**Kick-off: 7.5 kW three-phase induction motor with feet and flange**

Builders of pumps, fans and compressors want one motor that bolts to their base plates and also centres the driven machine. We plan 20,000 a year, at a factory cost of no more than €240 each.

**Duty.** It gives 7.5 kW continuously at 2,850 rpm or more, in either direction, and briefly twice its rated torque. The supply is 50 Hz, 380 V in delta or 660 V in star, chosen by the installer. The shaft end carries 1,400 N sideways at mid-length, together with 900 N of thrust towards the motor. Bearings last 16,000 h, which is eight years of single shifts.

**Surroundings.** Dusty plant rooms at up to 40 °C, hosed down now and then: IP55, class F insulation. A 12 mm test finger must not reach anything that turns, apart from the shaft end.

**What it must fit**
- Flange FF265: rim 300 mm, spigot 230 x 4 mm, four 15 mm holes on a 265 mm circle at 45 degrees.
- Feet 112M: axis 112 mm high (+0/-0.5), 12 mm holes on 190 x 140 mm, the first pair 70 mm behind the shaft shoulder.
- Shaft end 32 x 80 mm, its shoulder level with the flange seat, with a 10 x 8 mm key and 35 mm over the key.
- Two M25 cable entries, for cables of 9 to 17 mm.

**Limits.** No more than 420 mm behind the flange seat, because customers' enclosures end there. No more than 65 kg; fitters lift it with a hoist.

**Making it.** We have press, machining, winding and paint shops. Regular suppliers cover forgings, plastics, welded and drawn sheet metal, extruded and pultruded sections, rubber, insulation, and castings in iron, zinc and aluminium casting alloys (no pure aluminium). Standard parts come from catalogues.

# The design

**The load beyond the bearing**

At about 2,900 rpm, 7.5 kW is 7,500 / 304 = 25 N m, so the brief peak is 50 N m. That is modest. The side load decides more, because it acts 40 mm in front of the flange seat, outside both bearings.

I put the bearing centres 24.5 and 280.5 mm behind the seat, 256 mm apart. The drive-end bearing then carries 1,400 x 320.5 / 256 = 1,750 N and the rear one about 350 N. With 900 N of thrust, and the factors for C3 clearance, the equivalent load in front is 0.46 x 1,750 + 1.55 x 900 = 2,200 N. A 6307, rated at 33 kN or more, lasts (33 / 2.2)³ = 3,375 million turns, or about 19,000 h. A 6207 would be cheaper, but at some 27 kN it stays under 12,000 h. So it is a 6307 in front and a 6207 behind, both sealed and greased for life.

The front bearing locates the rotor. Each of its rings sits between a shoulder and a circlip, and the inward thrust passes through the circlips. On the shaft's groove wall that is 900 N / 101 mm² = 9 MPa. The rear outer ring slides: if the rotor runs 60 K hotter than the frame, 256 mm of shaft grows 0.18 mm more. A wave washer preloads it with 140 N.

The shaft is C45, turned from bar and ground. In the 33 mm circlip groove the side load bends it with 1,400 x 54 / 3,528 = 21 MPa. Even a notch factor of 5 makes that only 105 MPa, against the 200 MPa or so that C45 endures in rotating bending.

**Getting under 420 mm**

The active core comes first. Each phase has 156 turns on 380 V, which takes 380 / (4.44 x 50 x 156 x 0.96) = 0.0114 Wb. With a core 175 mm across and 160 mm long, 20.9 mm of yoke remains behind the slots, and half the flux gives 0.0057 / (0.0209 x 0.16) = 1.7 T there. A core of 140 mm would push that to 1.95 T, well into saturation. I keep 160.

The coil ends lie in three tiers, one for each phase, and stand out 52.5 mm at both ends. With the bearing hubs clear in front of and behind them, the motor would reach 427 mm. So I keep the coil ends outside a radius of 54 mm and let the hubs, 47 and 44 mm in radius, reach in beneath them. That saves 47 mm, and the cowl ends at 380.

**Iron round the core**

An aluminium frame would be lighter and cool well. But if frame and core both warm by 60 K, it grows 175 x 11e-6 x 60 = 0.12 mm more than the steel, and a press fit of up to 0.09 mm lets go. It would need a heavier fit or a locking screw. Grey iron grows slightly less than the core, so it holds tighter when warm, and the 65 kg allows it. Sand casting gives barrel, fins, feet and pads in one piece.

The frame is cast on its side. The side fins lie level and draw with the pattern; the upright ones above and below need cores. Fins are 4.4 mm thick at the tip on a 14 mm pitch. Lugs and feet are much thicker than the barrel, so they need risers or chills. The core seat and both 176 mm registers are finished in one holding, because the air gap is only 0.4 mm a side.

Both shields are sand-cast iron too. For the sake of mass their webs are 7 and 6 mm thick: another 10 mm on the front one, between hub and skirt, would add 1.1 kg. Three M8 bolts hold each shield. At 50 N m each front one sees 50 / 0.096 / 3 = 174 N, while friction holds 1,000 N at a clamping force of only 10 kN and a coefficient of 0.1. Four would add a lug, a tapped hole and a bolt at each end for nothing, so cost decides for three.

**Copper, cage and heat**

There are 24 slots, each with 39 turns of two 1.0 mm wires. At 8.5 A a phase that is 8.5 / 1.57 = 5.4 A/mm², and the copper fills 61 of 126 mm² inside liner and wedge, or 49%. A solid wedge would raise that to 59%, too tight to wind, so the wedge is a thin channel with wire inside it.

Copper bars brazed to end rings would lose less in the rotor, but 40 joints in each do not suit the price. I cast the cage through the stack. Our suppliers pour casting alloys, not pure aluminium, and A356 conducts less well, so the 20 bars are about 100 mm² each and the rings 16 mm thick. Blades on the rings stir the air inside.

A moulded polypropylene fan draws air through the cowl and sends it forward over the fins. Its blades are straight; curved ones would be quieter but favour one direction. The cowl is deep-drawn from 1.6 mm steel, with its holes pierced after drawing.

**Water out, fingers out**

Lip seals close both shaft openings. The terminal box and lid are die-cast aluminium, which at 20,000 a year repays the dies and leaves little to machine. Metal stops set the squeeze: the rubber under the box goes from 2.5 to 2 mm, the sponge under the lid from 3 to 2. The lower gasket is also a diaphragm that grips the six leads, so water in the box does not run into the windings.

The moulded thermoset board carries six M5 studs 22 mm apart. Three links join them across the rows for delta; laid along one row, two of them make star.

The grille has 8 mm square holes. At the front of the cowl, the rear shield's rim leaves 10.4 mm for the air.

Bearings, seals, circlips, key, glands, terminals, lifting eye and fasteners are bought.

**Putting it together**

1. Line the slots, wind, separate and wrap the phases, wedge the slots, connect the leads and impregnate.
2. Press the stator into the frame from behind, up to its shoulder, and draw the leads up through the pad.
3. Cast the cage, press in the shaft, grind the rotor's face between the shaft's centres and balance it.
4. Fit the front bearing and its circlip in the flange shield, press this on the shaft and clip it. Press on the rear bearing.
5. Slide the rotor in from the front and bolt the flange shield. Fit wave washer and rear shield, then the seals; the front one has to wait, because the shaft circlip goes in through its opening.
6. Fit fan, circlip, cowl, eye, box, board, leads, links and lid. Test, then add plate, key and cap.

**Against the brief**

- 7.5 kW at 2,850 rpm: to be tested; I estimate 2,895.
- Twice rated torque: to be tested; I estimate 70 N m.
- Either direction, 380 V: met, by straight blades and movable links.
- 660 V: met in links and leads; the links allow star, and all six leads are rated for 1,000 V, because 600 V ones would fall 60 V short. Before release the lower gasket's grip and sealing must be tried with them, as their insulation may be thicker than that of 600 V leads. The windings' insulation is still to be tested, at 2 x 660 + 1,000 = 2,320 V.
- Bearing life: met for fatigue, about 19,000 h under both loads; the life of the grease is to be tested.
- IP55: to be tested.
- Class F at 40 °C: to be tested in a heat run; I expect a rise of about 85 K.
- 12 mm finger: met in nominal size; the widest ways in are 10.5 mm across a grille hole's corners and 10.4 mm round the rim, or 10.7 with the cowl's play. That leaves 1.3 mm for the cast rim's tolerance, which the shield's drawing must still set.
- Flange, feet, shaft end and cable entries: met in nominal size. The soles are milled to an axis height of 111.75 mm, the middle of its tolerance; aimed at 112.0, the top, about half the motors would come out too high.
- Length behind the seat: met, 380 mm.
- Mass: met, 58 kg; the M8 eye is rated for 140 kg.
- €240: not costed; suppliers' prices and shop hours must be added up before release. Three-bolt shields, the cast cage and the moulded and die-cast parts serve it.

Some weak spots remain. With about 8.7 kW drawn, efficiency is near 86%, which closes markets that ask for a high class, such as the EU with IE3 (90.1%); the A356 cage is part of that. This stays open: we must ask the buyer where the motor will be sold, and change cage and core if those markets ask for more. Three even bolts let the flange shield go on in three positions, so service must mark it before removal. And the flange hangs 38 mm below the soles, so the customer's base must be raised.

design.py (build123d, millimetres) builds the pieces and their assembly, and ends with product, the parts list, where each made piece names the folder of its shop programs. Its other words: bodies: what moves as one, the first standing still; joins: how the copies of a body hold; joints: a tree, each at 0 in the pose drawn; loose: taken away before the rest moves; order: each copy with the way it comes from, and how far; show: about six seconds of the product at work; stands: false if it is held, hung or bolted down; mounted: what a wall, door or bench holds; in_place: wound, tied or threaded where it sits; yearly: how many are made in a year; spec: the ratings, loads, sizes and flows of such a product; harnesses: wires and cables with their ends, holds and runs, cut to length; tolerances: datums, sizes and fits that matter, by piece. Part 1 of 2:

FILE: design.py
"""Three-phase cage motor, frame 112M, foot and flange mount: 7.5 kW, two poles, 380 V in delta."""
from math import cos, hypot, radians, sin, sqrt, tan

from build123d import *


# x runs back along the shaft from the flange's seat; y and z count from the shaft's axis.
DRAFT = tan(radians(1.5))
EDGE = 0.5  # chamfer on the machined edges that a hand meets
STATOR_PRESS, ROTOR_PRESS = 0.06, 0.05  # interference of the cores
SCREW = {4: (0.7, 4.5, 8, 3.1), 5: (0.8, 5.5, 9.5, 3.7)}  # pitch, clearance hole, pan head across and high
LOCK = {4: (4.1, 7.6, 0.9), 5: (5.1, 9.2, 1.2), 8: (8.1, 14.8, 2)}  # spring washers DIN 127 B, pressed flat and without their split

# Flange FF265, IEC 60072
FLANGE_R, FLANGE_T, SPIGOT_R, SPIGOT_H = 150, 13, 115, 4
FLANGE_CIRCLE, FLANGE_HOLE = 265, 15
DISH_R, DISH_X, DISH_T, NOSE_R, NOSE_X = 106, 9, 7, 33, 2

# Feet 112M, IEC 60072
AXIS_H, FOOT_A, FOOT_B, FOOT_C, FOOT_HOLE = 111.75, 190, 140, 70, 12  # height: the middle of 112 +0/-0.5
FOOT_L, FOOT_T, FOOT_IN, FOOT_OUT, RIB_T = 180, 15, 69, 115, 8
FOOT_X = FOOT_C + FOOT_B / 2

# Frame
FRAME_X0, FRAME_X1, FRAME_R = 32, 276, 94
FIN_X0, FIN_X1, FIN_R, FIN_PITCH = 45, 268, 108, 14
FIN_T = 4.4  # so that grey iron fills the rounded tip
FINS = ((0, FIN_R, (-4, -3, -2, -1, 1, 2, 3, 4)), (90, FIN_R, range(-2, 6)), (270, FIN_R, range(-5, 3)),  # way, reach, places in pitches
        (180, FIN_R - 4, range(-3, 4)))  # between the feet
SHORT_FIN_X0, SHORT_FIN_X1 = 82, 240
LUG_L, LUG_W, LUG_ANGLES = 20, 20, (0, 120, 240)  # from the top
BOLT_R, BOLT_L, BOLT_HOLE, BOLT_SEAT_X, SPOT_D, LUG_TAP, LUG_DRILL = 96, 40, 9, 9.5, 22, 18, 24
REGISTER_R, REGISTER_L, REGISTER_PLAY, SKIRT_R = 88, 4, 0.005, 84.5  # H7/j6
PAD_Z, PAD_L, PAD_W, WELL_Z, BOX_TAP = 112, 100, 96, 95, 13
WELL, WINDOW, WINDOW_X = ((82, 58), (60, 82)), (24, 76), 69  # the leads' way into the box
EYE_X, EYE_TAP = 160, 15  # the ring stands along the shaft, so that a hook passes beside the lid
EARTH_AT, EARTH_TAP = (110, FOOT_OUT, FOOT_T / 2 - AXIS_H), 10  # on the far foot
PLATE, PLATE_T, PLATE_X, PLATE_R, PLATE_ANGLE = (84, 32), 0.6, 156, 107.5, 40  # the rating plate's edges
PLATE_HOLE, PIN_SPAN, PIN_DEPTH = 2.3, 76, 6

# Stator
CORE_X0, CORE_L, STATOR_R, BORE_R, AIR_GAP = 73, 160, 87.5, 49, 0.4
CORE_X1 = CORE_X0 + CORE_L
STOP_R, STOP_L = 86, 4  # the frame grips the whole core, which is pressed home against this shoulder
SLOTS, TOOTH_W, MOUTH_W, SLOT_R0, SLOT_R1 = 24, 5.8, 3.2, 50, 61.5  # R1: centre of the slot's round floor
FILM, CUFF, WEDGE_H, WEDGE_T = 0.25, 3, 4, 0.5  # the wedge is a channel whose legs lap the liner
COIL_R0, COIL_R1, COIL_GAP, TIER = 67.5, 80, 4, 16  # the coil ends lie in three tiers, one for each phase
WRAP_ANGLE, WRAP_CORNER = 58, 2  # paper round a belt of coil sides, where it passes under other phases
VOLTS, PHASE_AMPS = 380, 8.5

# Rotor
BARS, SKEW, BAR = 20, 15, ((43.9, 3.9), (32, 2))  # centre and radius of a bar's head and foot
RING_R0, RING_R1, RING_T = 23, 48.2, 16
WAFTERS, WAFTER_R, WAFTER_H, PEG_R = 7, 41, 11, 3

# Shaft: end 32 x 80, GOST 31606, with a DIN 6885 key and a DIN 332 tapped centre
END_R, END_L, END_TAP, END_DRILL, CENTRE_DEPTH = 16, 80, 28, 37, 4.5
CENTRE_D, CENTRE_RELIEF = 18.1, (13, 9.5)  # DIN 332-D M12, mouth of the 60 degree seat and the relief behind it
KEY_W, KEY_H, KEY_L, KEY_X, KEY_DEPTH, KEY_ANGLE = 10, 8, 63, -44, 5, 20
KEYWAY_W = KEY_W - 0.02  # P9, a tight seat
JOURNAL_R, JOURNAL_FIT, JOURNAL_GROOVE, COLLAR_R, SEAT_R = 17.5, 0.005, (16.5, 1.6), 22, 21  # seats k5, groove DIN 471
TRACK_R = JOURNAL_R - 0.05  # h11 under the seals, so that the bearings pass without scoring it
TAIL_R, TAIL_FLAT, TAIL_X, TAIL_GROOVE = 14, 11, 325, (13.3, 1.6)  # groove DIN 471

# Bearings, seals and rear shield
FRONT_X, FRONT_R, FRONT_W, FRONT_RACE, FRONT_HUB_R = 14, 40, 21, 24.7, 47  # 6307
REAR_X, REAR_R, REAR_W, REAR_RACE, REAR_HUB_R = 272, 36, 17, 23.4, 44  # 6207
SEAL_R, SEAL_W, SEAL_DEPTH, SEAL_STOP_R, SEAL_LEAD = 26, 7, 7.5, 24, (1.1, 0.4)  # seats DIN 3760, 35 x 52 x 7
ABUT_R, WAVE_H, HUB_GROOVE = 35, 3, (41.75, 2.65)  # the shoulder meets the outer ring only; groove DIN 472
FLOAT_R = REAR_R + 0.01  # the rear outer ring slides as the shaft warms
GUARD_R = 98  # the shield's rim keeps fingers out of the cowl
FRONT_HUB_X, REAR_HUB_X0, REAR_HUB_X1, WEB_X, WEB_T, EAR_X, EAR_R = 43, 270, 302, 290, 6, 298, 108.1
EAR_LEAD = 1.5  # leads the cowl on

# Fan
FAN_X, FAN_HUB_L, FAN_R, FAN_DISC_R, FAN_W, FAN_T, BLADES, FAN_GRIP = 305, 16, 85, 74, 44, 3, 7, 0.2  # a plastic hub's fit, still tight when warm

# Cowl
COWL_X0, COWL_X1, COWL_X2, COWL_R, COWL_END_R, COWL_T, COWL_SCREW_X = 273, 352, 380, 110, 85, 1.6, 290
MESH, MESH_PITCH, MESH_R = 8, 10.5, 71  # grille
GRILLE = [(i * MESH_PITCH, j * MESH_PITCH) for i in range(-7, 8) for j in range(-7, 8) if hypot(i, j) * MESH_PITCH < MESH_R]

# Shaft cap
CAP_T, CAP_GRIP, CAP_FLARE_X, CAP_X, CAP_FLARE_R = 1.4, 0.11, -28, -21, 29

# Terminal box and lid
BOX_X, BOX_W, BOX_CORNER, BOX_WALL, BOX_FLOOR, BOX_TOP, RIM_W, RIM_T = 86, 98, 11, 3, 4, 157, 115, 3.5
GASKET_T, SPONGE_T, GASKET_GAP, GASKET_CORNER = 2.5, 3, 2, 29  # free under box and lid, squeezed, and the corner that passes inside the lid's screws
BOX_STOP_R, LID_STOP_R, STOP_HOLE = 4.75, 4, 10  # bare bosses that set the squeeze and carry the earth across both gaskets
BOX_Z, LID_Z = PAD_Z + GASKET_GAP, BOX_TOP + GASKET_GAP
FLOOR_Z = BOX_Z + BOX_FLOOR
BOX_SCREW_SPAN, LEAD_SLOT, LEAD_HOLE, BOSS_H, BOX_EARTH = 76, (54, 10), 3.5, 5, (38, -19)
LID_W, LID_T, LID_SKIRT, LID_SCREW_SPAN, CROWN_W0, CROWN_W1, CROWN_H = 121, 2.3, 5.5, 104, 106, 80, 10
GLAND_SPAN, GLAND_Y, GLAND_Z, GLAND_D, GLAND_WALL = 40, -51, 135, 25, 6.5  # M25 x 1.5, EN 60423

# Terminal board
BOARD, BOARD_H, BOARD_SEAT, STUD_PITCH = (62, 38), 12, 5, 22
BOARD_Y = 14  # set back from the glands, to leave room for spreading the supply cable
BARRIER, BARRIER_H = (3, 12), 7
STUD_L, STUD_AF, STUD_HEAD, STUD_SEAT = 25, 8, 3.5, 6.5
LINK_W, LINK_T, LINK_HOLE, TAG_T, TAG_REACH, TAG_DROP = 10, 1, 5.3, 0.8, 11, 13
BOARD_Z = FLOOR_Z + BOSS_H
TAG_Z = BOARD_Z + BOARD_H + 2.5  # on the thin nut
LINK_Z = TAG_Z + TAG_T + 1 + 4.7  # on the washer and nut that clamp the winding's lug; the supply lug goes on the link


def grid(dx, dy, nx=2, ny=2, x=0, y=0):
    return [(x + (i - (nx - 1) / 2) * dx, y + (j - (ny - 1) / 2) * dy) for j in range(ny) for i in range(nx)]


def clock(r, angle):
    """y and z at an angle from the top."""
    return -r * sin(radians(angle)), r * cos(radians(angle))


BOLTS = [clock(BOLT_R, a) for a in LUG_ANGLES]
FLANGE_HOLES = [clock(FLANGE_CIRCLE / 2, a) for a in range(45, 360, 90)]
FOOT_HOLES = grid(FOOT_B, FOOT_A, x=FOOT_X)
BOX_SCREWS, LID_SCREWS = grid(BOX_SCREW_SPAN, BOX_SCREW_SPAN), grid(LID_SCREW_SPAN, LID_SCREW_SPAN)
STUDS, BOARD_SCREWS = grid(STUD_PITCH, STUD_PITCH, 3, y=BOARD_Y), grid(STUD_PITCH, 0, 2, 1, y=BOARD_Y)
LEADS, PINS = grid(STUD_PITCH, STUD_PITCH + 2 * TAG_REACH, 3, y=BOARD_Y), grid(PIN_SPAN, 0, 2, 1)
GLANDS = [Pos(x, GLAND_Y, GLAND_Z) * Rot(90, 0, 0) for x, _ in grid(GLAND_SPAN, 0, 2, 1)]
COWL_SCREWS = [Rot(a, 0, 0) * Pos(COWL_SCREW_X, 0, COWL_R) for a in LUG_ANGLES]
ON_PLATE = Rot(PLATE_ANGLE, 0, 0) * Pos(PLATE_X, 0, PLATE_R)
ON_EARTH = Pos(EARTH_AT) * Rot(-90, 0, 0)
UP, DOWN = (Align.CENTER, Align.CENTER, Align.MIN), (Align.CENTER, Align.CENTER, Align.MAX)


def outline(*corners):
    """A polygon through (u, v), or (u, v, radius) where the corner is rounded."""
    points = [c[:2] for c in corners]
    clockwise = sum(a[0] * b[1] - b[0] * a[1] for a, b in zip(points, points[1:] + points[:1])) < 0
    with BuildSketch() as shape:
        Polygon(*(points[::-1] if clockwise else points), align=None)
        for u, v, r in (c for c in corners if len(c) == 3):
            fillet(shape.vertices().sort_by_distance((u, v, 0))[0], r)
    return shape.sketch


def across(x):
    return Plane.YZ.offset(x)


def level(z):
    return Plane.XY.offset(z)


def fin(offset, angle=0, thick=FIN_T, tip=None, corner=2, depth=36):
    """Section of a tapered fin or lug that points up, then turned by angle."""
    tip = tip or sqrt(FIN_R**2 - offset**2)
    root = thick / 2 + depth * DRAFT
    return Rot(0, 0, angle) * outline((offset - root, tip - depth), (offset + root, tip - depth),
                                      (offset + thick / 2, tip, corner), (offset - thick / 2, tip, corner))


def rails(section, x0, x1, tip=FOOT_OUT, slope=DRAFT):
    """A section on both sides of the frame; it runs from x0 to x1 at y = tip, and its ends slope."""
    with BuildPart() as pair:
        extrude(across(0) * section, x1 + slope * tip + 1)
        extrude(outline((x0 - slope * tip, 0), (x1 + slope * tip, 0), (x1 - slope, tip + 1), (x0 + slope, tip + 1)),
                FLANGE_R, both=True, mode=Mode.INTERSECT)
        mirror(about=Plane.XZ)
    return pair.part


FRAME_BORE = [(FRAME_X0, REGISTER_R + 0.5), (FRAME_X0 + 0.5, REGISTER_R), (CORE_X0 - 2 * STOP_L, REGISTER_R), (CORE_X0 - STOP_L, STOP_R), (CORE_X0, STOP_R),
              (CORE_X0, STATOR_R), (CORE_X1 + 2, STATOR_R), (CORE_X1 + 5, REGISTER_R), (FRAME_X1 - 0.5, REGISTER_R), (FRAME_X1, REGISTER_R + 0.5)]


def make_frame(stock=0):
    """With stock: the raw casting's outside."""
    sole, instep, front, rear = -AXIS_H - stock, FOOT_T - AXIS_H, FRAME_X0 - stock, FRAME_X1 + stock
    lug_y, lug_z = BOLTS[2]
    with BuildPart() as frame:
        with BuildSketch(across(FRAME_X0)) as barrel:  # upright fins above and below, level ones at the sides
            Circle(FRAME_R)
            for angle, r, places in FINS:
                add([fin(k * FIN_PITCH, angle, tip=sqrt(r**2 - (k * FIN_PITCH) ** 2)) for k in places])
            roots = barrel.edges().filter_by(GeomType.CIRCLE).filter_by(lambda arc: arc.length > FIN_T)
            fillet(roots.vertices(), 2)
        extrude(amount=FRAME_X1 - FRAME_X0)
        revolve(outline((FRAME_X0, 0), (FRAME_X0 + 3, 0), (FRAME_X0 + 3, FRAME_R - 1), (FIN_X0 + 1, FIN_R + 2), (FIN_X1 - 1, FIN_R + 2),
                        (FRAME_X1 - 2, FRAME_R - 1), (FRAME_X1 - 2, 0)), Axis.X, mode=Mode.INTERSECT)
        revolve(outline((front - FRAME_R * DRAFT, 0), (front, FRAME_R), (rear, FRAME_R), (rear + FRAME_R * DRAFT, 0)), Axis.X)
        for x0, x1 in ((front, FRAME_X0 + LUG_L), (FRAME_X1 - LUG_L, rear)):  # bolt lugs, and a short fin between each pair
            add(rails(fin(-lug_z, -90, LUG_W - 1, lug_y + LUG_W / 2, 6), x0, x1, lug_y + LUG_W / 2))
            extrude(across(x0) * fin(0, 0, 2 * FIN_PITCH, BOLT_R + 9, 1, 20), x1 - x0)
        add(rails(fin(-lug_z, -90), SHORT_FIN_X0, SHORT_FIN_X1, sqrt(FIN_R**2 - lug_z**2), 0.4))
        extrude(across(EYE_X) * fin(0), SHORT_FIN_X1 - EYE_X)
        add(rails(outline((FOOT_IN, sole), (FOOT_OUT, sole), (FOOT_OUT, instep - 0.5, 1.5), (75, instep + 0.5, 3), (67, -72, 3),
                          (72, -58), (52, -66), (FOOT_IN, 2 - AXIS_H)), FOOT_X - FOOT_L / 2, FOOT_X + FOOT_L / 2))
        add(rails(outline((66, instep - 2), (FOOT_OUT - 4, instep - 2), (86, lug_z - 1), (66, lug_z - 1)), FOOT_X - RIB_T / 2, FOOT_X + RIB_T / 2))
        with BuildSketch(level(PAD_Z + stock)):  # pads of the terminal box and the lifting eye
            with Locations((BOX_X, 0)):
                RectangleRounded(PAD_L, PAD_W, BOX_CORNER)
            with Locations((EYE_X, 0)):
                Circle(FIN_PITCH)
        extrude(amount=-36 - stock, taper=-1.5)
        half = PLATE[1] / 2 + 1
        high, low = ((ON_PLATE * Pos(0, side * half)).position for side in (1, -1))
        pads = rails(outline((-high.Y, high.Z), (-low.Y, low.Z), (-low.Y - 3, 5 * FIN_PITCH), (-high.Y, 5 * FIN_PITCH)),
                     PLATE_X - PLATE[0] / 2 - 2, PLATE_X + PLATE[0] / 2 + 2, -low.Y)
        add(pads.solids().sort_by(Axis.Y)[0])  # the rating plate's pad bridges two fins
        with BuildSketch(level(WELL_Z)) as well:
            with Locations((BOX_X, 0)):
                for size in WELL:
                    Rectangle(*size)
            fillet(well.vertices(), 5)
        extrude(amount=PAD_Z + stock - WELL_Z, taper=-1, mode=Mode.SUBTRACT)
        with BuildSketch(level(WELL_Z)):
            with Locations((WINDOW_X, 0)):
                RectangleRounded(*WINDOW, 5)
        extrude(amount=-22, mode=Mode.SUBTRACT)
        with Locations(across(FRAME_X0 + LUG_L / 2)), Locations(BOLTS[0]):  # keeps the top bolt's hole blind
            Cylinder(7.5, LUG_L - 1, align=UP)
        if not stock:
            split(bisect_by=across(FRAME_X0))
            split(bisect_by=across(FRAME_X1), keep=Keep.BOTTOM)
            revolve(outline((FRAME_X0, 0), *FRAME_BORE, (FRAME_X1, 0)), Axis.X, mode=Mode.SUBTRACT)
            soles, *_, tops = frame.faces().filter_by(Plane.XY).group_by(Axis.Z)
            chamfer(soles.edges() + tops.sort_by(Axis.X)[0].outer_wire().edges(), EDGE)
            revolve(Plane.XZ * Pos(EYE_X - FIN_PITCH, PAD_Z) * outline((EDGE, 0), (-EDGE, 0), (-EDGE, -2 * EDGE)),
                    Axis((EYE_X, 0, 0), (0, 0, 1)), mode=Mode.SUBTRACT)  # the same chamfer round the eye's pad
            with Locations(across(FRAME_X0), across(FRAME_X1)), Locations(*BOLTS):
                Hole(4, LUG_TAP)
                Hole(3.4, LUG_DRILL - 2)
            with Locations(level(instep), Pos(0, 0, sole) * Rot(180, 0, 0)), Locations(*FOOT_HOLES):
                CounterSinkHole(FOOT_HOLE / 2, FOOT_HOLE / 2 + EDGE, FOOT_T, 90)
            with Locations((BOX_X, 0, PAD_Z)), Locations(*BOX_SCREWS):
                Hole(2.5, BOX_TAP)
            with Locations((EYE_X, 0, PAD_Z)):
                Hole(4, EYE_TAP)
            with Locations(ON_EARTH):
                Hole(2.5, EARTH_TAP)
            with Locations(ON_PLATE), Locations(*PINS):
                Hole(1, PIN_DEPTH)
    return frame.part


def seal_seat(face, way):
    """(x, r) from a hub's outer face inward: lead-in, seat and shoulder."""
    (long, wide), floor = SEAL_LEAD, face + way * SEAL_DEPTH
    return [(face, SEAL_R + wide), (face + way * long, SEAL_R), (floor, SEAL_R), (floor, SEAL_STOP_R)]


def bolt_boss(angle):
    return across(FRAME_X0) * fin(0, angle, LUG_W, BOLT_R + LUG_W / 2, 8, 19)


def make_flange_shield(machined=True):
    back, register, clip = DISH_X + DISH_T, REGISTER_R - REGISTER_PLAY, FRONT_X + FRONT_W
    with BuildPart() as shield:
        for angle in LUG_ANGLES:  # bolt bosses
            extrude(bolt_boss(angle), FLANGE_T - FRAME_X0, taper=-2)
        revolve(outline((NOSE_X, 0), (NOSE_X, NOSE_R), (DISH_X, NOSE_R + 2, 3), (DISH_X, DISH_R - 0.6, 3), (-SPIGOT_H, DISH_R),
                        (-SPIGOT_H, SPIGOT_R - 0.5), (0.5 - SPIGOT_H, SPIGOT_R), (0, SPIGOT_R), (0, FLANGE_R), (FLANGE_T, FLANGE_R),
                        (FLANGE_T, SPIGOT_R + 2, 3), (back, SPIGOT_R - 3, 3), (back, FRAME_R + 0.5, 3), (FRAME_X0, FRAME_R), (FRAME_X0, register),
                        (FRAME_X0 + REGISTER_L - 0.5, register), (FRAME_X0 + REGISTER_L, register - 0.5), (FRAME_X0 + REGISTER_L, SKIRT_R),
                        (back, SKIRT_R - 0.7, 4), (back, FRONT_HUB_R + 0.7, 4), (FRONT_HUB_X, FRONT_HUB_R), (FRONT_HUB_X, 0)), Axis.X)
        if machined:
            chamfer(shield.edges().filter_by(GeomType.CIRCLE).filter_by(lambda arc: round(arc.radius, 2) in (NOSE_R, DISH_R, FLANGE_R)), EDGE)
            revolve(outline((NOSE_X, 0), *seal_seat(NOSE_X, 1), (FRONT_X - 1, SEAL_STOP_R), (FRONT_X - 1, ABUT_R), (FRONT_X, ABUT_R), (FRONT_X, FRONT_R),
                            (clip, FRONT_R), (clip, HUB_GROOVE[0]), (clip + HUB_GROOVE[1], HUB_GROOVE[0]), (clip + HUB_GROOVE[1], FRONT_R),
                            (FRONT_HUB_X - 0.5, FRONT_R), (FRONT_HUB_X, FRONT_R + 0.5), (FRONT_HUB_X, 0)), Axis.X, mode=Mode.SUBTRACT)
            with Locations(Plane.ZY, across(FLANGE_T)), Locations(*FLANGE_HOLES):
                CounterSinkHole(FLANGE_HOLE / 2, FLANGE_HOLE / 2 + EDGE, FLANGE_T, 90)
            with Locations(across(0)), Locations(*BOLTS):
                Hole(BOLT_HOLE / 2)
                Hole(SPOT_D / 2, BOLT_SEAT_X)
    return shield.part


def ear(angle):
    return across(FRAME_X1) * fin(0, angle, LUG_W + 2, EAR_R + 2.5, 3, 25)


def make_rear_shield(machined=True):
    back, register, floor = WEB_X + WEB_T, REGISTER_R - REGISTER_PLAY, REAR_X + REAR_W + WAVE_H
    with BuildPart() as shield:
        for angle in LUG_ANGLES:  # ears for the bolts and the cowl
            extrude(ear(angle), EAR_X - FRAME_X1 + (0 if machined else 2), taper=2)
        revolve(outline((REAR_HUB_X0, 0), (REAR_HUB_X0, REAR_HUB_R), (WEB_X, REAR_HUB_R + 0.6, 4), (WEB_X, SKIRT_R - 0.6, 4), (FRAME_X1 - REGISTER_L, SKIRT_R),
                        (FRAME_X1 - REGISTER_L, register - 0.5), (FRAME_X1 - REGISTER_L + 0.5, register), (FRAME_X1, register), (FRAME_X1, GUARD_R),
                        (FRAME_X1 + 5, GUARD_R - 0.2, 2), (FRAME_X1 + 9, FRAME_R - 3, 3), (back, FRAME_R - 4, 8),
                        (back, REAR_HUB_R, 3), (REAR_HUB_X1, REAR_HUB_R - 6), (REAR_HUB_X1, 0)), Axis.X)
        if machined:
            revolve(outline((FRAME_X1, EAR_R), (EAR_X - EAR_LEAD, EAR_R), (EAR_X, EAR_R - EAR_LEAD), (EAR_X, FLANGE_R), (FRAME_X1, FLANGE_R)),
                    Axis.X, mode=Mode.SUBTRACT)
            revolve(outline((REAR_HUB_X0, 0), (REAR_HUB_X0, FLOAT_R + 0.5), (REAR_HUB_X0 + 0.5, FLOAT_R), (floor, FLOAT_R), (floor, SEAL_STOP_R),
                            *seal_seat(REAR_HUB_X1, -1)[::-1], (REAR_HUB_X1, 0)), Axis.X, mode=Mode.SUBTRACT)
            with Locations(across(EAR_X)), Locations(*BOLTS):
                Hole(BOLT_HOLE / 2)
            with Locations(*COWL_SCREWS):
                Hole(2.5, COWL_R - BOLT_R)
    return shield.part


def slot(inset=0, start=SLOT_R0):
    """A round-floored slot between parallel teeth, pointing up."""
    half, tooth = radians(180 / SLOTS), TOOTH_W / 2 + inset
    r, w = SLOT_R1 * sin(half) - tooth, start * tan(half) - tooth / cos(half)
    u, v = r * cos(half), SLOT_R1 - r * sin(half)
    with BuildSketch() as shape:
        with BuildLine():
            Polyline((-u, v), (-w, start), (w, start), (u, v))
            ThreePointArc((u, v), (0, SLOT_R1 + r), (-u, v))
        make_face()
    return shape.sketch


def make_stator_core(stock=0):
    with BuildPart() as core:
        with BuildSketch(across(CORE_X0)):
            Circle(STATOR_R + STATOR_PRESS / 2 + stock)
            Circle(BORE_R, mode=Mode.SUBTRACT)
            with PolarLocations(0, SLOTS):
                add(slot(), mode=Mode.SUBTRACT)
            with PolarLocations(BORE_R, SLOTS):
                Rectangle(4, MOUTH_W, mode=Mode.SUBTRACT)
        extrude(amount=CORE_L)
    return core.part


def make_slot_liner():
    with BuildPart() as liner:
        with BuildSketch(across(0)):
            add(slot())
            add(slot(FILM), mode=Mode.SUBTRACT)
        extrude(amount=CORE_L + 2 * CUFF)
    return liner.part


def wedge_form(inset=0):
    """Corners of the wedge's outside, which lies on the tooth tips and against the liner; with inset, of its inside."""
    half, floor, top = radians(180 / SLOTS), SLOT_R0 + inset, SLOT_R0 + WEDGE_H
    narrow, wide = (r * tan(half) - (TOOTH_W / 2 + FILM + inset) / cos(half) for r in (floor, top))
    return [(-wide, top), (-narrow, floor, 2 * WEDGE_T - inset), (narrow, floor, 2 * WEDGE_T - inset), (wide, top)]


WEDGE = outline(*wedge_form(), *wedge_form(WEDGE_T)[::-1])


def make_slot_wedge():
    with BuildPart() as wedge:
        extrude(across(0) * WEDGE, CORE_L + 2 * CUFF)
    return wedge.part


def tier_x(front, rear):
    """Where tiers begin at the drive end and at the fan end, counted from the core."""
    return CORE_X0 - COIL_GAP - TIER - front * (TIER + FILM), CORE_X1 + COIL_GAP + rear * (TIER + FILM)


def make_winding(phase):
    """Four coils in two opposite belts of four slots; near the core at one end, far at the other, so the phases are equally long."""
    front, rear = tier_x(phase, 2 - phase)
    pitch, belt = 360 / SLOTS, SLOTS // 6
    side, ends = slot(-0.5, SLOT_R0 + WEDGE_H), (CORE_X0 - CUFF, CORE_X1 + CUFF)  # past the liners the coil sides spread and rise
    in_slot = slot(FILM, SLOT_R0 + WEDGE_H) + outline(*wedge_form(WEDGE_T))
    with BuildPart() as winding:
        with BuildSketch(across(front), across(rear)):
            Circle(COIL_R1)
            Circle(COIL_R0, mode=Mode.SUBTRACT)
        extrude(amount=TIER)
        fillet(winding.edges(), 3)
        for start in (120 * phase, 120 * phase + 180):
            with BuildSketch(across(front + 1), across(rear + 1)):  # the coils bend outward to their tier
                add(outline((-24, 44), (24, 44), (35, 65), (0, 76), (-35, 65)), rotation=start + pitch * (belt - 1) / 2)
                Circle(SLOT_R0 + WEDGE_H + 0.5, mode=Mode.SUBTRACT)
            extrude(amount=TIER - 2)
            for section, x0, x1 in ((side, front + TIER / 2, ends[0]), (in_slot, *ends), (side, ends[1], rear + TIER / 2)):
                with BuildSketch(across(x0)):
                    with PolarLocations(0, belt, start, pitch * belt):
                        add(section)
                extrude(amount=x1 - x0)
    return winding.part


def make_phase_separator():
    with BuildPart() as separator:
        Cylinder(COIL_R1 + 1, FILM, align=UP)
        Hole(COIL_R0)
    return separator.part


def wrap_length(tiers):
    return COIL_GAP + tiers * (TIER + FILM)


def make_phase_wrap(tiers):
    """Covers a belt's back and flanks, from over the liners' cuffs, through the separators, to its own tier."""
    half = WRAP_ANGLE / 2
    with BuildPart() as wrap:
        with BuildSketch(across(0)):
            for inset, mode in ((0, Mode.ADD), (FILM, Mode.SUBTRACT)):
                with BuildSketch(mode=Mode.PRIVATE) as sector:
                    Circle(COIL_R0 - inset)
                    add(Pos(0, inset / sin(radians(half))) * outline((0, 0), clock(STATOR_R, half), clock(STATOR_R, -half)), mode=Mode.INTERSECT)
                    fillet(sector.vertices().group_by(Axis.Y)[-1], WRAP_CORNER - inset)
                add(sector.sketch, mode=mode)
            Circle(SLOT_R0 + WEDGE_H, mode=Mode.SUBTRACT)
        extrude(amount=wrap_length(tiers))
    return wrap.part


def cage_bars():
    (head, big), (foot, small) = BAR
    lean = (big - small) / (head - foot)
    a, b = (big * sqrt(1 - lean**2), head - big * lean), (small * sqrt(1 - lean**2), foot - small * lean)
    with BuildSketch(across(CORE_X0)) as section:
        with BuildLine():
            ThreePointArc(a, (0, head + big), (-a[0], a[1]))
            Line((-a[0], a[1]), (-b[0], b[1]))
            ThreePointArc((-b[0], b[1]), (0, foot - small), b)
            Line(b, a)
        make_face()
    bar = Solid.extrude_linear_with_rotation(section.sketch.face(), (CORE_X0, 0, 0), (CORE_L, 0, 0), SKEW)
    return [Rot(k * 360 / BARS, 0, 0) * bar for k in range(BARS)]


def make_rotor_core(stock=0):
    with BuildPart() as core:
        with BuildSketch(across(CORE_X0)):
            Circle(BORE_R - AIR_GAP + stock)
            Circle(SEAT_R - stock, mode=Mode.SUBTRACT)
        extrude(amount=CORE_L)
        add(cage_bars(), mode=Mode.SUBTRACT)
    return core.part


def cage_rings():
    with BuildPart() as rings:
        revolve(outline((CORE_X1, RING_R0), (CORE_X1, RING_R1), (CORE_X1 + RING_T, RING_R1 - 0.6, 1), (CORE_X1 + RING_T, RING_R0 + 0.6, 1)), Axis.X)
        with BuildSketch(across(CORE_X1 + RING_T)):  # blades that stir the air inside
            with PolarLocations(WAFTER_R, WAFTERS):
                RectangleRounded(10, 4, 1.2)
        extrude(amount=WAFTER_H, taper=2)
        with Locations(across(CORE_X1 + RING_T)), PolarLocations(WAFTER_R, WAFTERS, 180 / WAFTERS):
            Cone(PEG_R, PEG_R - 0.4, WAFTER_H, align=UP)  # pegs, without the balancing washers that differ from rotor to rotor
        mirror(about=across(CORE_X0 + CORE_L / 2))
    return rings.part


def make_cage():
    with BuildPart() as cage:
        add(cage_rings())
        add(cage_bars())
    return cage.part


def shaft_profile(stock=0):
    """(x, r) from the drive end; stock stays on the seats that are ground."""
    end, track, journal, seat = (r + stock for r in (END_R, TRACK_R, JOURNAL_R + JOURNAL_FIT, SEAT_R + ROTOR_PRESS / 2))
    return [(-END_L, end - 1), (1 - END_L, end), (0, end), (0, track - 0.6), (1.6, track), (FRONT_X - 1, track), (FRONT_X, journal), (FRONT_X + FRONT_W, journal),
            (FRONT_X + FRONT_W, COLLAR_R), (CORE_X0, COLLAR_R), (CORE_X0, seat), (CORE_X1, seat), (CORE_X1 + 2, SEAT_R - 0.1), (REAR_X, SEAT_R - 0.1),
            (REAR_X, journal), (REAR_X + REAR_W, journal), (REAR_X + REAR_W + 1, track), (FAN_X - 2, track), (FAN_X, track - 0.8),
            (FAN_X, TAIL_R), (TAIL_X - 1, TAIL_R), (TAIL_X, TAIL_R - 1)]


def make_shaft():
    with BuildPart() as shaft:
        revolve(outline((-END_L, 0), *shaft_profile(), (TAIL_X, 0)), Axis.X)
        for x, (floor, width) in ((FRONT_X - JOURNAL_GROOVE[1], JOURNAL_GROOVE), (FAN_X + FAN_HUB_L, TAIL_GROOVE)):
            revolve(outline((x, floor), (x + width, floor), (x + width, COLLAR_R), (x, COLLAR_R)), Axis.X, mode=Mode.SUBTRACT)
        with BuildSketch(level(END_R - KEY_DEPTH)):
            with Locations((KEY_X, 0)):
                SlotOverall(KEY_L, KEYWAY_W)
        extrude(amount=KEY_H, mode=Mode.SUBTRACT)
        with Locations((FAN_X, 0, TAIL_FLAT)):  # the flat that drives the fan
            Box(TAIL_X - FAN_X, 2 * TAIL_R, TAIL_R, align=(Align.MIN, Align.CENTER, Align.MIN), mode=Mode.SUBTRACT)
        with Locations(across(-END_L)):  # M12, to draw a coupling on
            Hole(6, END_TAP)
            Hole(5.1, END_DRILL)
            Hole(CENTRE_RELIEF[0] / 2, CENTRE_RELIEF[1])
            Cone(CENTRE_D / 2, 0, CENTRE_D / 2 / tan(radians(30)), align=UP, mode=Mode.SUBTRACT)
        with Locations(across(TAIL_X)):
            Cone(0, CENTRE_DEPTH * tan(radians(30)), CENTRE_DEPTH, align=DOWN, mode=Mode.SUBTRACT)
    return shaft.part


def d_section(r):
    """The shaft's tail with its flat, grown or shrunk to this radius."""
    with BuildSketch() as section:
        Circle(r)
        with Locations((0, TAIL_FLAT + r - TAIL_R)):
            Rectangle(2 * r, r, align=(Align.CENTER, Align.MIN), mode=Mode.SUBTRACT)
    return section.sketch


def fan_bore():
    """Drafted both ways from its middle, so that it grips from end to end."""
    with BuildPart() as bore:
        extrude(level(FAN_HUB_L / 2) * d_section(TAIL_R - FAN_GRIP), FAN_HUB_L / 2, both=True, taper=-0.55)
    return bore.part


def make_fan():
    hub = TAIL_R + FAN_T + 0.5
    with BuildPart() as fan:
        Cone(FAN_DISC_R, FAN_DISC_R - 0.2, FAN_T, align=UP)
        with BuildSketch():  # straight blades blow in either direction
            with PolarLocations((FAN_R + TAIL_R - 3) / 2, BLADES, -90):
                Rectangle(FAN_R - TAIL_R + 3, FAN_T)
        extrude(amount=FAN_W, taper=0.7)
        with Locations((0, 0, FAN_HUB_L - 3)):  # the blades dip toward the hub
            Cone(hub + 4, FAN_R / 2, FAN_W - FAN_HUB_L + 3, align=UP, mode=Mode.SUBTRACT)
        extrude(d_section(hub), FAN_HUB_L, taper=1)
        add(fan_bore(), mode=Mode.SUBTRACT)
    return fan.part


def cowl_form(inset=0, mouth=COWL_X0):
    shift = inset * (hypot(COWL_X2 - COWL_X1, COWL_R - COWL_END_R) - (COWL_X2 - COWL_X1)) / (COWL_R - COWL_END_R)
    drop = inset * (hypot(COWL_X2 - COWL_X1, COWL_R - COWL_END_R) - (COWL_R - COWL_END_R)) / (COWL_X2 - COWL_X1)
    with BuildPart() as form:
        revolve(outline((mouth, 0), (mouth, COWL_R - inset), (COWL_X1 - shift, COWL_R - inset, 10 - inset),
                        (COWL_X2 - inset, COWL_END_R - drop, 6 - inset), (COWL_X2 - inset, 0)), Axis.X)
    return form.part


def make_cowl():
    with BuildPart() as cowl:
        add(cowl_form())
        add(cowl_form(COWL_T), mode=Mode.SUBTRACT)
        with BuildSketch(across(COWL_X2)):
            with Locations(*GRILLE):
                RectangleRounded(MESH, MESH, 1)
        extrude(amount=-COWL_T, mode=Mode.SUBTRACT)
        with Locations(*COWL_SCREWS):
            Hole(SCREW[5][1] / 2, 3)
    return cowl.part


def cap_form(wall=0):
    """The room in the cap, which grips the shaft's tip; with wall, the cap's outside."""
    tip, grip, neck = -END_L - wall, END_R + wall, END_R + wall + 0.5
    with BuildPart() as form:
        if wall:
            side = [(tip, grip, 2), (CAP_FLARE_X - 1, neck, 2), (CAP_X - wall, CAP_FLARE_R), (CAP_X, CAP_FLARE_R)]
        else:
            side = [(tip, grip - CAP_GRIP), (CAP_FLARE_X, neck, 3), (CAP_X, CAP_FLARE_R - 1)]
        revolve(outline((tip, 0), *side, (CAP_X, 0)), Axis.X)
        with BuildSketch(across(tip)):  # the ridge over the key
            RectangleRounded(KEY_W + 0.4 + 2 * wall, END_R + KEY_H - KEY_DEPTH + 0.2 + wall, 0.5 + wall, align=(Align.CENTER, Align.MIN))
        extrude(amount=CAP_X - tip, taper=-0.7)
    return form.part


def make_shaft_cap():
    with BuildPart() as cap:
        add(cap_form(CAP_T))
        add(cap_form(), mode=Mode.SUBTRACT)
    return cap.part


def box_room():
    """The inside of the terminal box, round its bosses and its thick gland wall."""
    inner = BOX_W - 2 * BOX_WALL
    with BuildPart() as room:
        with BuildSketch(level(FLOOR_Z)) as plan:
            Rectangle(inner, inner)
            with Locations((0, GLAND_Y + GLAND_WALL)):
                Rectangle(BOX_W, BOX_W, align=(Align.CENTER, Align.MAX), mode=Mode.SUBTRACT)
            fillet(plan.vertices(), BOX_CORNER - BOX_WALL)
        extrude(amount=BOX_TOP - FLOOR_Z, taper=-1.5)
        fillet(room.faces().sort_by(Axis.Z)[0].edges(), 1)
        with Locations(level(FLOOR_Z)), Locations(*BOARD_SCREWS, BOX_EARTH):
            Cone(5.5, 5, BOSS_H, align=UP, mode=Mode.SUBTRACT)
        with BuildSketch(level(FLOOR_Z)):
            with Locations(*LEADS[1::3]):
                RectangleRounded(*LEAD_SLOT, 4)
        extrude(amount=-BOX_FLOOR, taper=5)
    return room.part


def gland_seat():
    flat, under = BOX_W / 2 - BOX_CORNER - 0.5, BOX_TOP - RIM_T
    return Plane.XZ.offset(-GLAND_Y) * outline((1 - flat, FLOOR_Z, 6), (flat - 1, FLOOR_Z, 6), (flat, under), (-flat, under))


def make_terminal_box(machined=True):
    under = BOX_TOP - RIM_T
    with BuildPart() as box:
        with BuildSketch(level(BOX_Z)):
            RectangleRounded(BOX_W, BOX_W, BOX_CORNER)
        extrude(amount=under - BOX_Z, taper=-1.5)
        with BuildSketch(level(BOX_TOP)):
            RectangleRounded(RIM_W, RIM_W, (RIM_W - LID_SCREW_SPAN) / 2)
        extrude(amount=-RIM_T, taper=2.5)
        fillet(box.faces().filter_by(Plane.XY).sort_by(Axis.Z)[1].inner_wires()[0].edges(), 0.8)
        with Locations(level(under)), Locations(*LID_SCREWS):
            Cone(LID_STOP_R, 4.5, 2.5, align=DOWN)
        with Locations(level(BOX_TOP)), Locations(*LID_SCREWS):
            Cone(LID_STOP_R, LID_STOP_R - 0.1, GASKET_GAP, align=UP)
        with Locations(level(BOX_Z)), Locations(*BOX_SCREWS):
            Cone(BOX_STOP_R - 0.1, BOX_STOP_R, GASKET_GAP, align=DOWN)
        extrude(gland_seat(), -BOX_WALL)
        add(box_room(), mode=Mode.SUBTRACT)
        if machined:
            with Locations(*GLANDS):
                Hole(GLAND_D / 2, GLAND_WALL + 1)
            with Locations(level(FLOOR_Z)):
                for places, d in ((BOX_SCREWS, SCREW[5][1]), (BOARD_SCREWS + LID_SCREWS, 4), ([BOX_EARTH], 5)):
                    with Locations(*places):
                        Hole(d / 2)
    return box.part


def lid_form(wall=0):
    """The room under the lid; with wall, its outside."""
    width = LID_W - 2 * (LID_T - wall)
    with BuildPart() as form:
        for z, w, r in ((wall, CROWN_W0, 18 if wall else 22), (CROWN_H + wall, CROWN_W1, 6)):
            with BuildSketch(level(z)):
                RectangleRounded(w - (0 if wall else 1.5), w - (0 if wall else 1.5), r)
        loft()
        with BuildSketch(level(-LID_SKIRT)):
            RectangleRounded(width, width, (width - LID_SCREW_SPAN) / 2)
        extrude(amount=LID_SKIRT + wall, taper=3)
        fillet(form.faces().filter_by(Plane.XY).sort_by(Axis.Z)[1].outer_wire().edges(), 1.5 if wall else 0.8)
    return form.part


def make_lid():
    with BuildPart() as lid:
        add(lid_form(LID_T))
        add(lid_form(), mode=Mode.SUBTRACT)
        with Locations(*LID_SCREWS):
            Hole(SCREW[4][1] / 2)
    return lid.part


def make_box_gasket():  # a diaphragm that shuts the motor off from the box and grips each lead
    with BuildPart() as gasket:
        with BuildSketch():
            RectangleRounded(BOX_W, BOX_W, BOX_CORNER)
            for places, d in ((BOX_SCREWS, STOP_HOLE), (LEADS, LEAD_HOLE)):
                with Locations(*places):
                    Circle(d / 2, mode=Mode.SUBTRACT)
        extrude(amount=GASKET_T)
    return gasket.part


def make_lid_gasket():
    with BuildPart() as gasket:
        with BuildSketch():
            RectangleRounded(RIM_W, RIM_W, GASKET_CORNER)
            RectangleRounded(BOX_W, BOX_W, BOX_CORNER, mode=Mode.SUBTRACT)
        extrude(amount=SPONGE_T)
    return gasket.part


def board_pockets():
    """Hexagons that keep the studs from turning."""
    with BuildPart() as pockets:
        with BuildSketch(level(STUD_SEAT)):
            with Locations(*STUDS):
                RegularPolygon(STUD_AF / 2 + 0.1, 6, major_radius=False)
        extrude(amount=-STUD_SEAT, taper=-1)
    return pockets.part


def make_terminal_board():
    with BuildPart() as board:
        with BuildSketch():
            with Locations((0, BOARD_Y)):
                RectangleRounded(*BOARD, 4)
        extrude(amount=BOARD_H, taper=1.5)
        with BuildSketch(level(BOARD_H)):  # barriers between the phases, lower than the links
            with Locations(*grid(STUD_PITCH, STUD_PITCH + 2, y=BOARD_Y)):
                RectangleRounded(*BARRIER, 1)
        extrude(amount=BARRIER_H, taper=1.5)
        add(board_pockets(), mode=Mode.SUBTRACT)
        with Locations(level(BOARD_H)):
            with Locations(*STUDS):
                Cone(2.55, 2.7, BOARD_H, align=DOWN, mode=Mode.SUBTRACT)
            with Locations(*BOARD_SCREWS):
                Cone(2.2, 2.4, BOARD_H, align=DOWN, mode=Mode.SUBTRACT)
                Cone(4.4, 4.6, BOARD_H - BOARD_SEAT, align=DOWN, mode=Mode.SUBTRACT)
    return board.part


def make_link():
    with BuildPart() as link:
        with BuildSketch():
            SlotCenterToCenter(STUD_PITCH, LINK_W, rotation=90)
            with GridLocations(0, STUD_PITCH, 1, 2):
                Circle(LINK_HOLE / 2, mode=Mode.SUBTRACT)
        extrude(amount=LINK_T)
    return link.part


def make_rating_plate():
    with BuildPart() as plate:
        with BuildSketch():
            RectangleRounded(*PLATE, 3)
            with Locations(*PINS):
                Circle(PLATE_HOLE / 2, mode=Mode.SUBTRACT)
        extrude(amount=PLATE_T)
    return plate.part


# Bought parts
def make_ring(bore, outside, width):
    with BuildPart() as ring:
        Cylinder(outside / 2, width, align=UP)
        Hole(bore / 2)
    return ring.part


def make_bearing_ring(seat, race, width):
    middle = width / 2
    with BuildPart() as ring:
        revolve(Plane.XZ * outline((seat, 0, 1), (race, 0), (race, middle - 2), (race + 2, middle), (race, middle + 2), (race, width), (seat, width, 1)))
    return ring.part


def make_nut(bore, flats, height):
    with BuildPart() as nut:
        Cylinder(0.58 * flats, height, align=UP)
        chamfer(nut.edges().filter_by(GeomType.CIRCLE), 0.06 * flats)
        with BuildSketch():
            RegularPolygon(flats / 2, 6, major_radius=False)
        extrude(amount=height, mode=Mode.INTERSECT)
        if bore:
            Hole(bore / 2)
    return nut.part


def make_bolt(d, length, flats, head):
    with BuildPart() as bolt:
        add(make_nut(0, flats, head))
        Cylinder(d / 2, length, align=DOWN)
    return bolt.part


def make_screw(d, length):
    head, high = SCREW[d][2:]
    with BuildPart() as screw:
        Cylinder(head / 2, high, align=UP)
        fillet(screw.edges().sort_by(Axis.Z)[-1], 0.55 * high)
        Cylinder(d / 2, length, align=DOWN)
        with Locations(level(high)), PolarLocations(0, 2, 0, 180):
            Box(0.9 * d, 0.2 * d, high, mode=Mode.SUBTRACT)
    return screw.part


def make_key():
    with BuildPart() as key:
        with BuildSketch():
            SlotOverall(KEY_L, KEY_W)
        extrude(amount=KEY_H)
        chamfer(key.edges().filter_by(Plane.XY), 0.5)
    return key.part


def make_seal():
    r = TRACK_R
    with BuildPart() as seal:  # air side on z = 0, with a dust lip
        revolve(Plane.XZ * outline((SEAL_R - 0.6, 0), (SEAL_R, 0.7), (SEAL_R, SEAL_W - 0.7), (SEAL_R - 0.6, SEAL_W), (SEAL_R - 2.4, SEAL_W),
                                   (SEAL_R - 2.4, 2), (r + 2.4, 2), (r + 2.6, 6.6), (r + 1.6, 6.6), (r, 5), (r + 1.4, 1.4), (r, 0.7), (r, 0.3), (r + 1.6, 0)))
    return seal.part


def make_wave_washer():
    wave = (WAVE_H - 0.8) / 2
    rims = [Edge.make_spline([(*clock(r, a), wave + wave * cos(radians(3 * a))) for a in range(0, 360, 10)], periodic=True) for r in (30.5, REAR_R - 0.2)]
    with BuildPart() as washer:
        extrude(Face.make_surface_from_curves(*rims), 0.8, dir=(0, 0, 1))
    return washer.part


def make_circlip(groove, free, thick, gap, lug):
    """A ring that bears on its groove's floor; its free edge is off centre, so that it thins toward the lugs."""
    with BuildPart() as clip:
        with BuildSketch():
            for r, mode in zip(sorted((groove, free), reverse=True), (Mode.ADD, Mode.SUBTRACT)):
                with Locations((0, (r - groove) / 4)):
                    Circle(r, mode=mode)
            reach = groove + (lug / 2 + 0.1) * (1 if free > groove else -1)
            with Locations((0, -sqrt(reach**2 - (gap / 2 + lug / 3) ** 2))), GridLocations(gap + 2 * lug / 3, 0, 2, 1):
                Circle(lug / 2)
                Circle(lug / 5, mode=Mode.SUBTRACT)
            Rectangle(gap, 2 * groove, align=(Align.CENTER, Align.MAX), mode=Mode.SUBTRACT)
        extrude(amount=thick)
    return clip.part


def make_eye_bolt():
    with BuildPart() as eye:
        revolve(Plane.XZ * outline((0, -13), (4, -13), (4, 0), (10, 0), (10, 2.7), (2.2, 6), (0, 6)))
        with Locations((0, 0, 18.2)):
            Torus(14, 4, rotation=(90, 0, 0))
    return eye.part


def make_grooved_pin():
    with BuildPart() as pin:
        revolve(Plane.XZ * outline((0, -5), (0.8, -5), (1.02, -4.4), (1.02, 0), (1.75, 0), (1.75, 1.2, 1.1), (0, 1.2)))
    return pin.part


def make_gland_body():
    with BuildPart() as body:
        add(make_nut(18, 30, 7))
        revolve(Plane.XZ * outline((9, -8), (GLAND_D / 2, -8), (GLAND_D / 2, 20), (10.8, 20), (10.8, 7), (9, 7)))
    return body.part


def make_gland_nut():
    with BuildPart() as nut:
        with Locations(level(9)):
            add(make_nut(GLAND_D, 30, 11))
        revolve(Plane.XZ * outline((10.8, 20), (14.6, 20), (14.6, 29, 4), (9, 29), (9, 27), (10.8, 27)))
    return nut.part


def make_gland_plug():
    with BuildPart() as plug:
        Cylinder(6.5, 20, align=UP)
        fillet(plug.edges().sort_by(Axis.Z)[-1], 3)
    return plug.part


def make_ring_terminal():
    with BuildPart() as tag:
        Cylinder(5, TAG_T, align=UP)
        extrude(across(0) * outline((0, 0), (TAG_REACH - 2, 0, TAG_T), (TAG_REACH - 2, -5), (TAG_REACH - 2 + TAG_T, -5),
                                    (TAG_REACH - 2 + TAG_T, TAG_T, 2 * TAG_T), (0, TAG_T)), 2, both=True)
        Hole(LINK_HOLE / 2)
        with Locations((0, TAG_REACH, -TAG_DROP)):  # the sleeved barrel hangs down the board's side
            Cylinder(2.5, 10, align=UP)
    return tag.part


AXIS = Pos(0, 0, FLANGE_R)
ROTOR, BOX = AXIS * Rot(KEY_ANGLE, 0, 0), AXIS * Pos(BOX_X, 0, 0)


def on_axis(x, y=0, z=0, way=1):
    """Places a part with its own z along the shaft."""
    return AXIS * Pos(x, y, z) * Rot(0, 90 * way, 0)


def on_belts(tiers):
    """The belts that pass under so many tiers: two at the drive end, then two at the fan end."""
    ends = ((tiers, CORE_X0 - 1 - wrap_length(tiers)), (2 - tiers, CORE_X1 + 1))
    return [AXIS * Rot(120 * phase + side + 30 - 180 / SLOTS, 0, 0) * Pos(x, 0, 0) for phase, x in ends for side in (0, 180)]


def in_box(places, z):
    return [BOX * Pos(x, y, z) for x, y in places]


def on_lock(places, d):
    return [place * Pos(0, 0, LOCK[d][2]) for place in places]

if __name__ == "__main__":
    liner, wedge, separator, seal = make_slot_liner(), make_slot_wedge(), make_phase_separator(), make_seal()
    short_wrap, long_wrap = make_phase_wrap(1), make_phase_wrap(2)
    bolt, washer, lock = make_bolt(8, BOLT_L, 13, 5.3), make_ring(5.3, 10, 1), {d: make_ring(*sizes) for d, sizes in LOCK.items()}
    short_screw, box_screw, lid_screw, board_screw = make_screw(5, 10), make_screw(5, 16), make_screw(4, 10), make_screw(4, 12)
    stud, thin_nut, nut = make_bolt(5, STUD_L, STUD_AF, STUD_HEAD), make_nut(5, 8, 2.5), make_nut(5, 8, 4.7)
    link, tag, pin = make_link(), make_ring_terminal(), make_grooved_pin()
    gland_body, gland_nut, gland_seal, gland_plug = make_gland_body(), make_gland_nut(), make_ring(11.6, 21.6, 20), make_gland_plug()
    slots = [AXIS * Rot(k * 360 / SLOTS, 0, 0) * Pos(CORE_X0 - CUFF, 0, 0) for k in range(SLOTS)]
    bolt_seats = [on_axis(x, y, z, way) for x, way in ((BOLT_SEAT_X, -1), (EAR_X, 1)) for y, z in BOLTS]
    earth_seats = [place * Pos(0, 0, 1) for place in (BOX * Pos(*BOX_EARTH, BOARD_Z), AXIS * ON_EARTH)]
    cowl_seats, box_seats, lid_seats = [AXIS * place for place in COWL_SCREWS], in_box(BOX_SCREWS, FLOOR_Z), in_box(LID_SCREWS, LID_Z + LID_T)
    board_seats, nut_seats = in_box(BOARD_SCREWS, BOARD_Z + BOARD_SEAT), in_box(STUDS, LINK_Z + LINK_T + 1)
    assembly = Compound(children=[
        AXIS * make_frame(),  # Frame-1
        AXIS * make_flange_shield(),  # Flange shield-1
        AXIS * make_rear_shield(),  # Rear shield-1
        AXIS * make_stator_core(),  # Stator core-1
        *[place * liner for place in slots],  # Slot liner
        *[place * wedge for place in slots],  # Slot wedge
        AXIS * make_winding(0),  # Winding U-1
        AXIS * make_winding(1),  # Winding V-1
        AXIS * make_winding(2),  # Winding W-1
        *[on_axis(x - FILM) * separator for k in (0, 1) for x in tier_x(k, 2 - k)],  # Phase separator
        *[place * short_wrap for place in on_belts(1)],  # Short phase wrap
        *[place * long_wrap for place in on_belts(2)],  # Long phase wrap
        ROTOR * make_shaft(),  # Shaft-1
        ROTOR * make_rotor_core(),  # Rotor core-1
        ROTOR * make_cage(),  # Cage-1
        ROTOR * Pos(KEY_X, 0, END_R - KEY_DEPTH) * make_key(),  # Key-1
        ROTOR * make_shaft_cap(),  # Shaft cap-1
        ROTOR * across(FAN_X).location * make_fan(),  # Fan-1
        on_axis(FAN_X + FAN_HUB_L) * make_circlip(TAIL_GROOVE[0], 15.9, 1.5, 4.2, 4.7),  # Fan circlip-1
        on_axis(FRONT_X, way=-1) * make_circlip(JOURNAL_GROOVE[0], 19.6, 1.5, 5, 5.6),  # Shaft circlip-1
        on_axis(FRONT_X + FRONT_W) * make_circlip(HUB_GROOVE[0], 36.2, 2.5, 10, 8.5),  # Bearing circlip-1
        on_axis(FRONT_X) * make_bearing_ring(JOURNAL_R, FRONT_RACE, FRONT_W),  # Bearing inner ring-1
        on_axis(FRONT_X) * make_bearing_ring(FRONT_R, FRONT_RACE + 0.03, FRONT_W),  # Bearing outer ring-1
        on_axis(REAR_X) * make_bearing_ring(JOURNAL_R, REAR_RACE, REAR_W),  # Rear bearing inner ring-1
        on_axis(REAR_X) * make_bearing_ring(REAR_R, REAR_RACE + 0.03, REAR_W),  # Rear bearing outer ring-1
        on_axis(REAR_X + REAR_W) * make_wave_washer(),  # Wave washer-1
        *[place * seal for place in (on_axis(NOSE_X + SEAL_DEPTH - SEAL_W), on_axis(REAR_HUB_X1 - SEAL_DEPTH + SEAL_W, way=-1))],  # Shaft seal
        *[place * lock[8] for place in bolt_seats],  # Lock washer
        *[place * bolt for place in on_lock(bolt_seats, 8)],  # Shield bolt
        AXIS * make_cowl(),  # Fan cowl-1
        *[place * lock[5] for place in cowl_seats],  # Cowl lock washer
        *[place * short_screw for place in on_lock(cowl_seats, 5)],  # Cowl screw
        BOX * Pos(0, 0, PAD_Z) * make_box_gasket(),  # Box gasket-1
        BOX * make_terminal_box(),  # Terminal box-1
        *[place * lock[5] for place in box_seats],  # Box lock washer
        *[place * box_screw for place in on_lock(box_seats, 5)],  # Box screw
        BOX * Pos(0, 0, BOARD_Z) * make_terminal_board(),  # Terminal board-1
        *[place * lock[4] for place in board_seats],  # Board lock washer
        *[place * board_screw for place in on_lock(board_seats, 4)],  # Board screw
        *[place * Rot(180, 0, 0) * stud for place in in_box(STUDS, BOARD_Z + STUD_SEAT)],  # Terminal stud
        *[place * thin_nut for place in in_box(STUDS, BOARD_Z + BOARD_H)],  # Stud nut
        *[BOX * Pos(x, y, TAG_Z) * Rot(0, 0, 180 * (y < BOARD_Y)) * tag for x, y in STUDS],  # Ring terminal
        *[place * washer for place in in_box(STUDS, TAG_Z + TAG_T)],  # Lug washer
        *[place * nut for place in in_box(STUDS, TAG_Z + TAG_T + 1)],  # Lug nut
        *[place * link for place in in_box(grid(STUD_PITCH, 0, 3, 1, y=BOARD_Y), LINK_Z)],  # Link
        *[place * Pos(0, 0, -1) * washer for place in nut_seats],  # Terminal washer
        *[place * lock[5] for place in nut_seats],  # Terminal lock washer
        *[place * nut for place in on_lock(nut_seats, 5)],  # Terminal nut
        *[place * Pos(0, 0, -1) * washer for place in earth_seats],  # Earth washer
        *[place * lock[5] for place in earth_seats],  # Earth lock washer
        *[place * short_screw for place in on_lock(earth_seats, 5)],  # Earth screw
        *[BOX * place * gland_body for place in GLANDS],  # Gland body
        *[BOX * place * Pos(0, 0, 7) * gland_seal for place in GLANDS],  # Gland seal
        *[BOX * place * Pos(0, 0, 9) * gland_plug for place in GLANDS],  # Gland plug
        *[BOX * place * gland_nut for place in GLANDS],  # Gland nut
        BOX * Pos(0, 0, BOX_TOP) * make_lid_gasket(),  # Lid gasket-1
        BOX * Pos(0, 0, LID_Z) * make_lid(),  # Lid-1
        *[place * lock[4] for place in lid_seats],  # Lid lock washer
        *[place * lid_screw for place in on_lock(lid_seats, 4)],  # Lid screw
        AXIS * Pos(EYE_X, 0, PAD_Z) * make_eye_bolt(),  # Lifting eye-1
        AXIS * ON_PLATE * make_rating_plate(),  # Rating plate-1
        *[AXIS * ON_PLATE * Pos(x, y, PLATE_T) * pin for x, y in PINS],  # Grooved pin
    ])


def copies(name, last, first=1):
    return [f"{name}-{k}" for k in range(first, last + 1)]


def made(name, material, finish, **more):
    return {name: {"folder": name.lower().replace(" ", "_"), "material": material, "finish": finish, **more}}


def bought(name, material, finish, grams, **more):
    return {"bought": name, "material": material, "finish": finish, "grams": grams, **more}


def lock_washer(d):
    return bought("spring lock washer M{}, DIN 127 B, {} x {} x {}".format(d, *LOCK[d]), "zinc steel", "zinc steel", {4: 0.2, 5: 0.4, 8: 1.6}[d])


def male(d, pitch, start, end):
    return [{"male": True, "d": d, "pitch": pitch, "from": [0, 0, start], "to": [0, 0, end]}]


def put(names, way, travel):
    return {"put": [names] if isinstance(names, str) else names, "from": way, "travel": travel}


def wind(phase):
    return [{"put": [f"Winding {phase}-1"], "in_place": "wound"}, {"put": WRAPS[phase], "in_place": "tied"}]
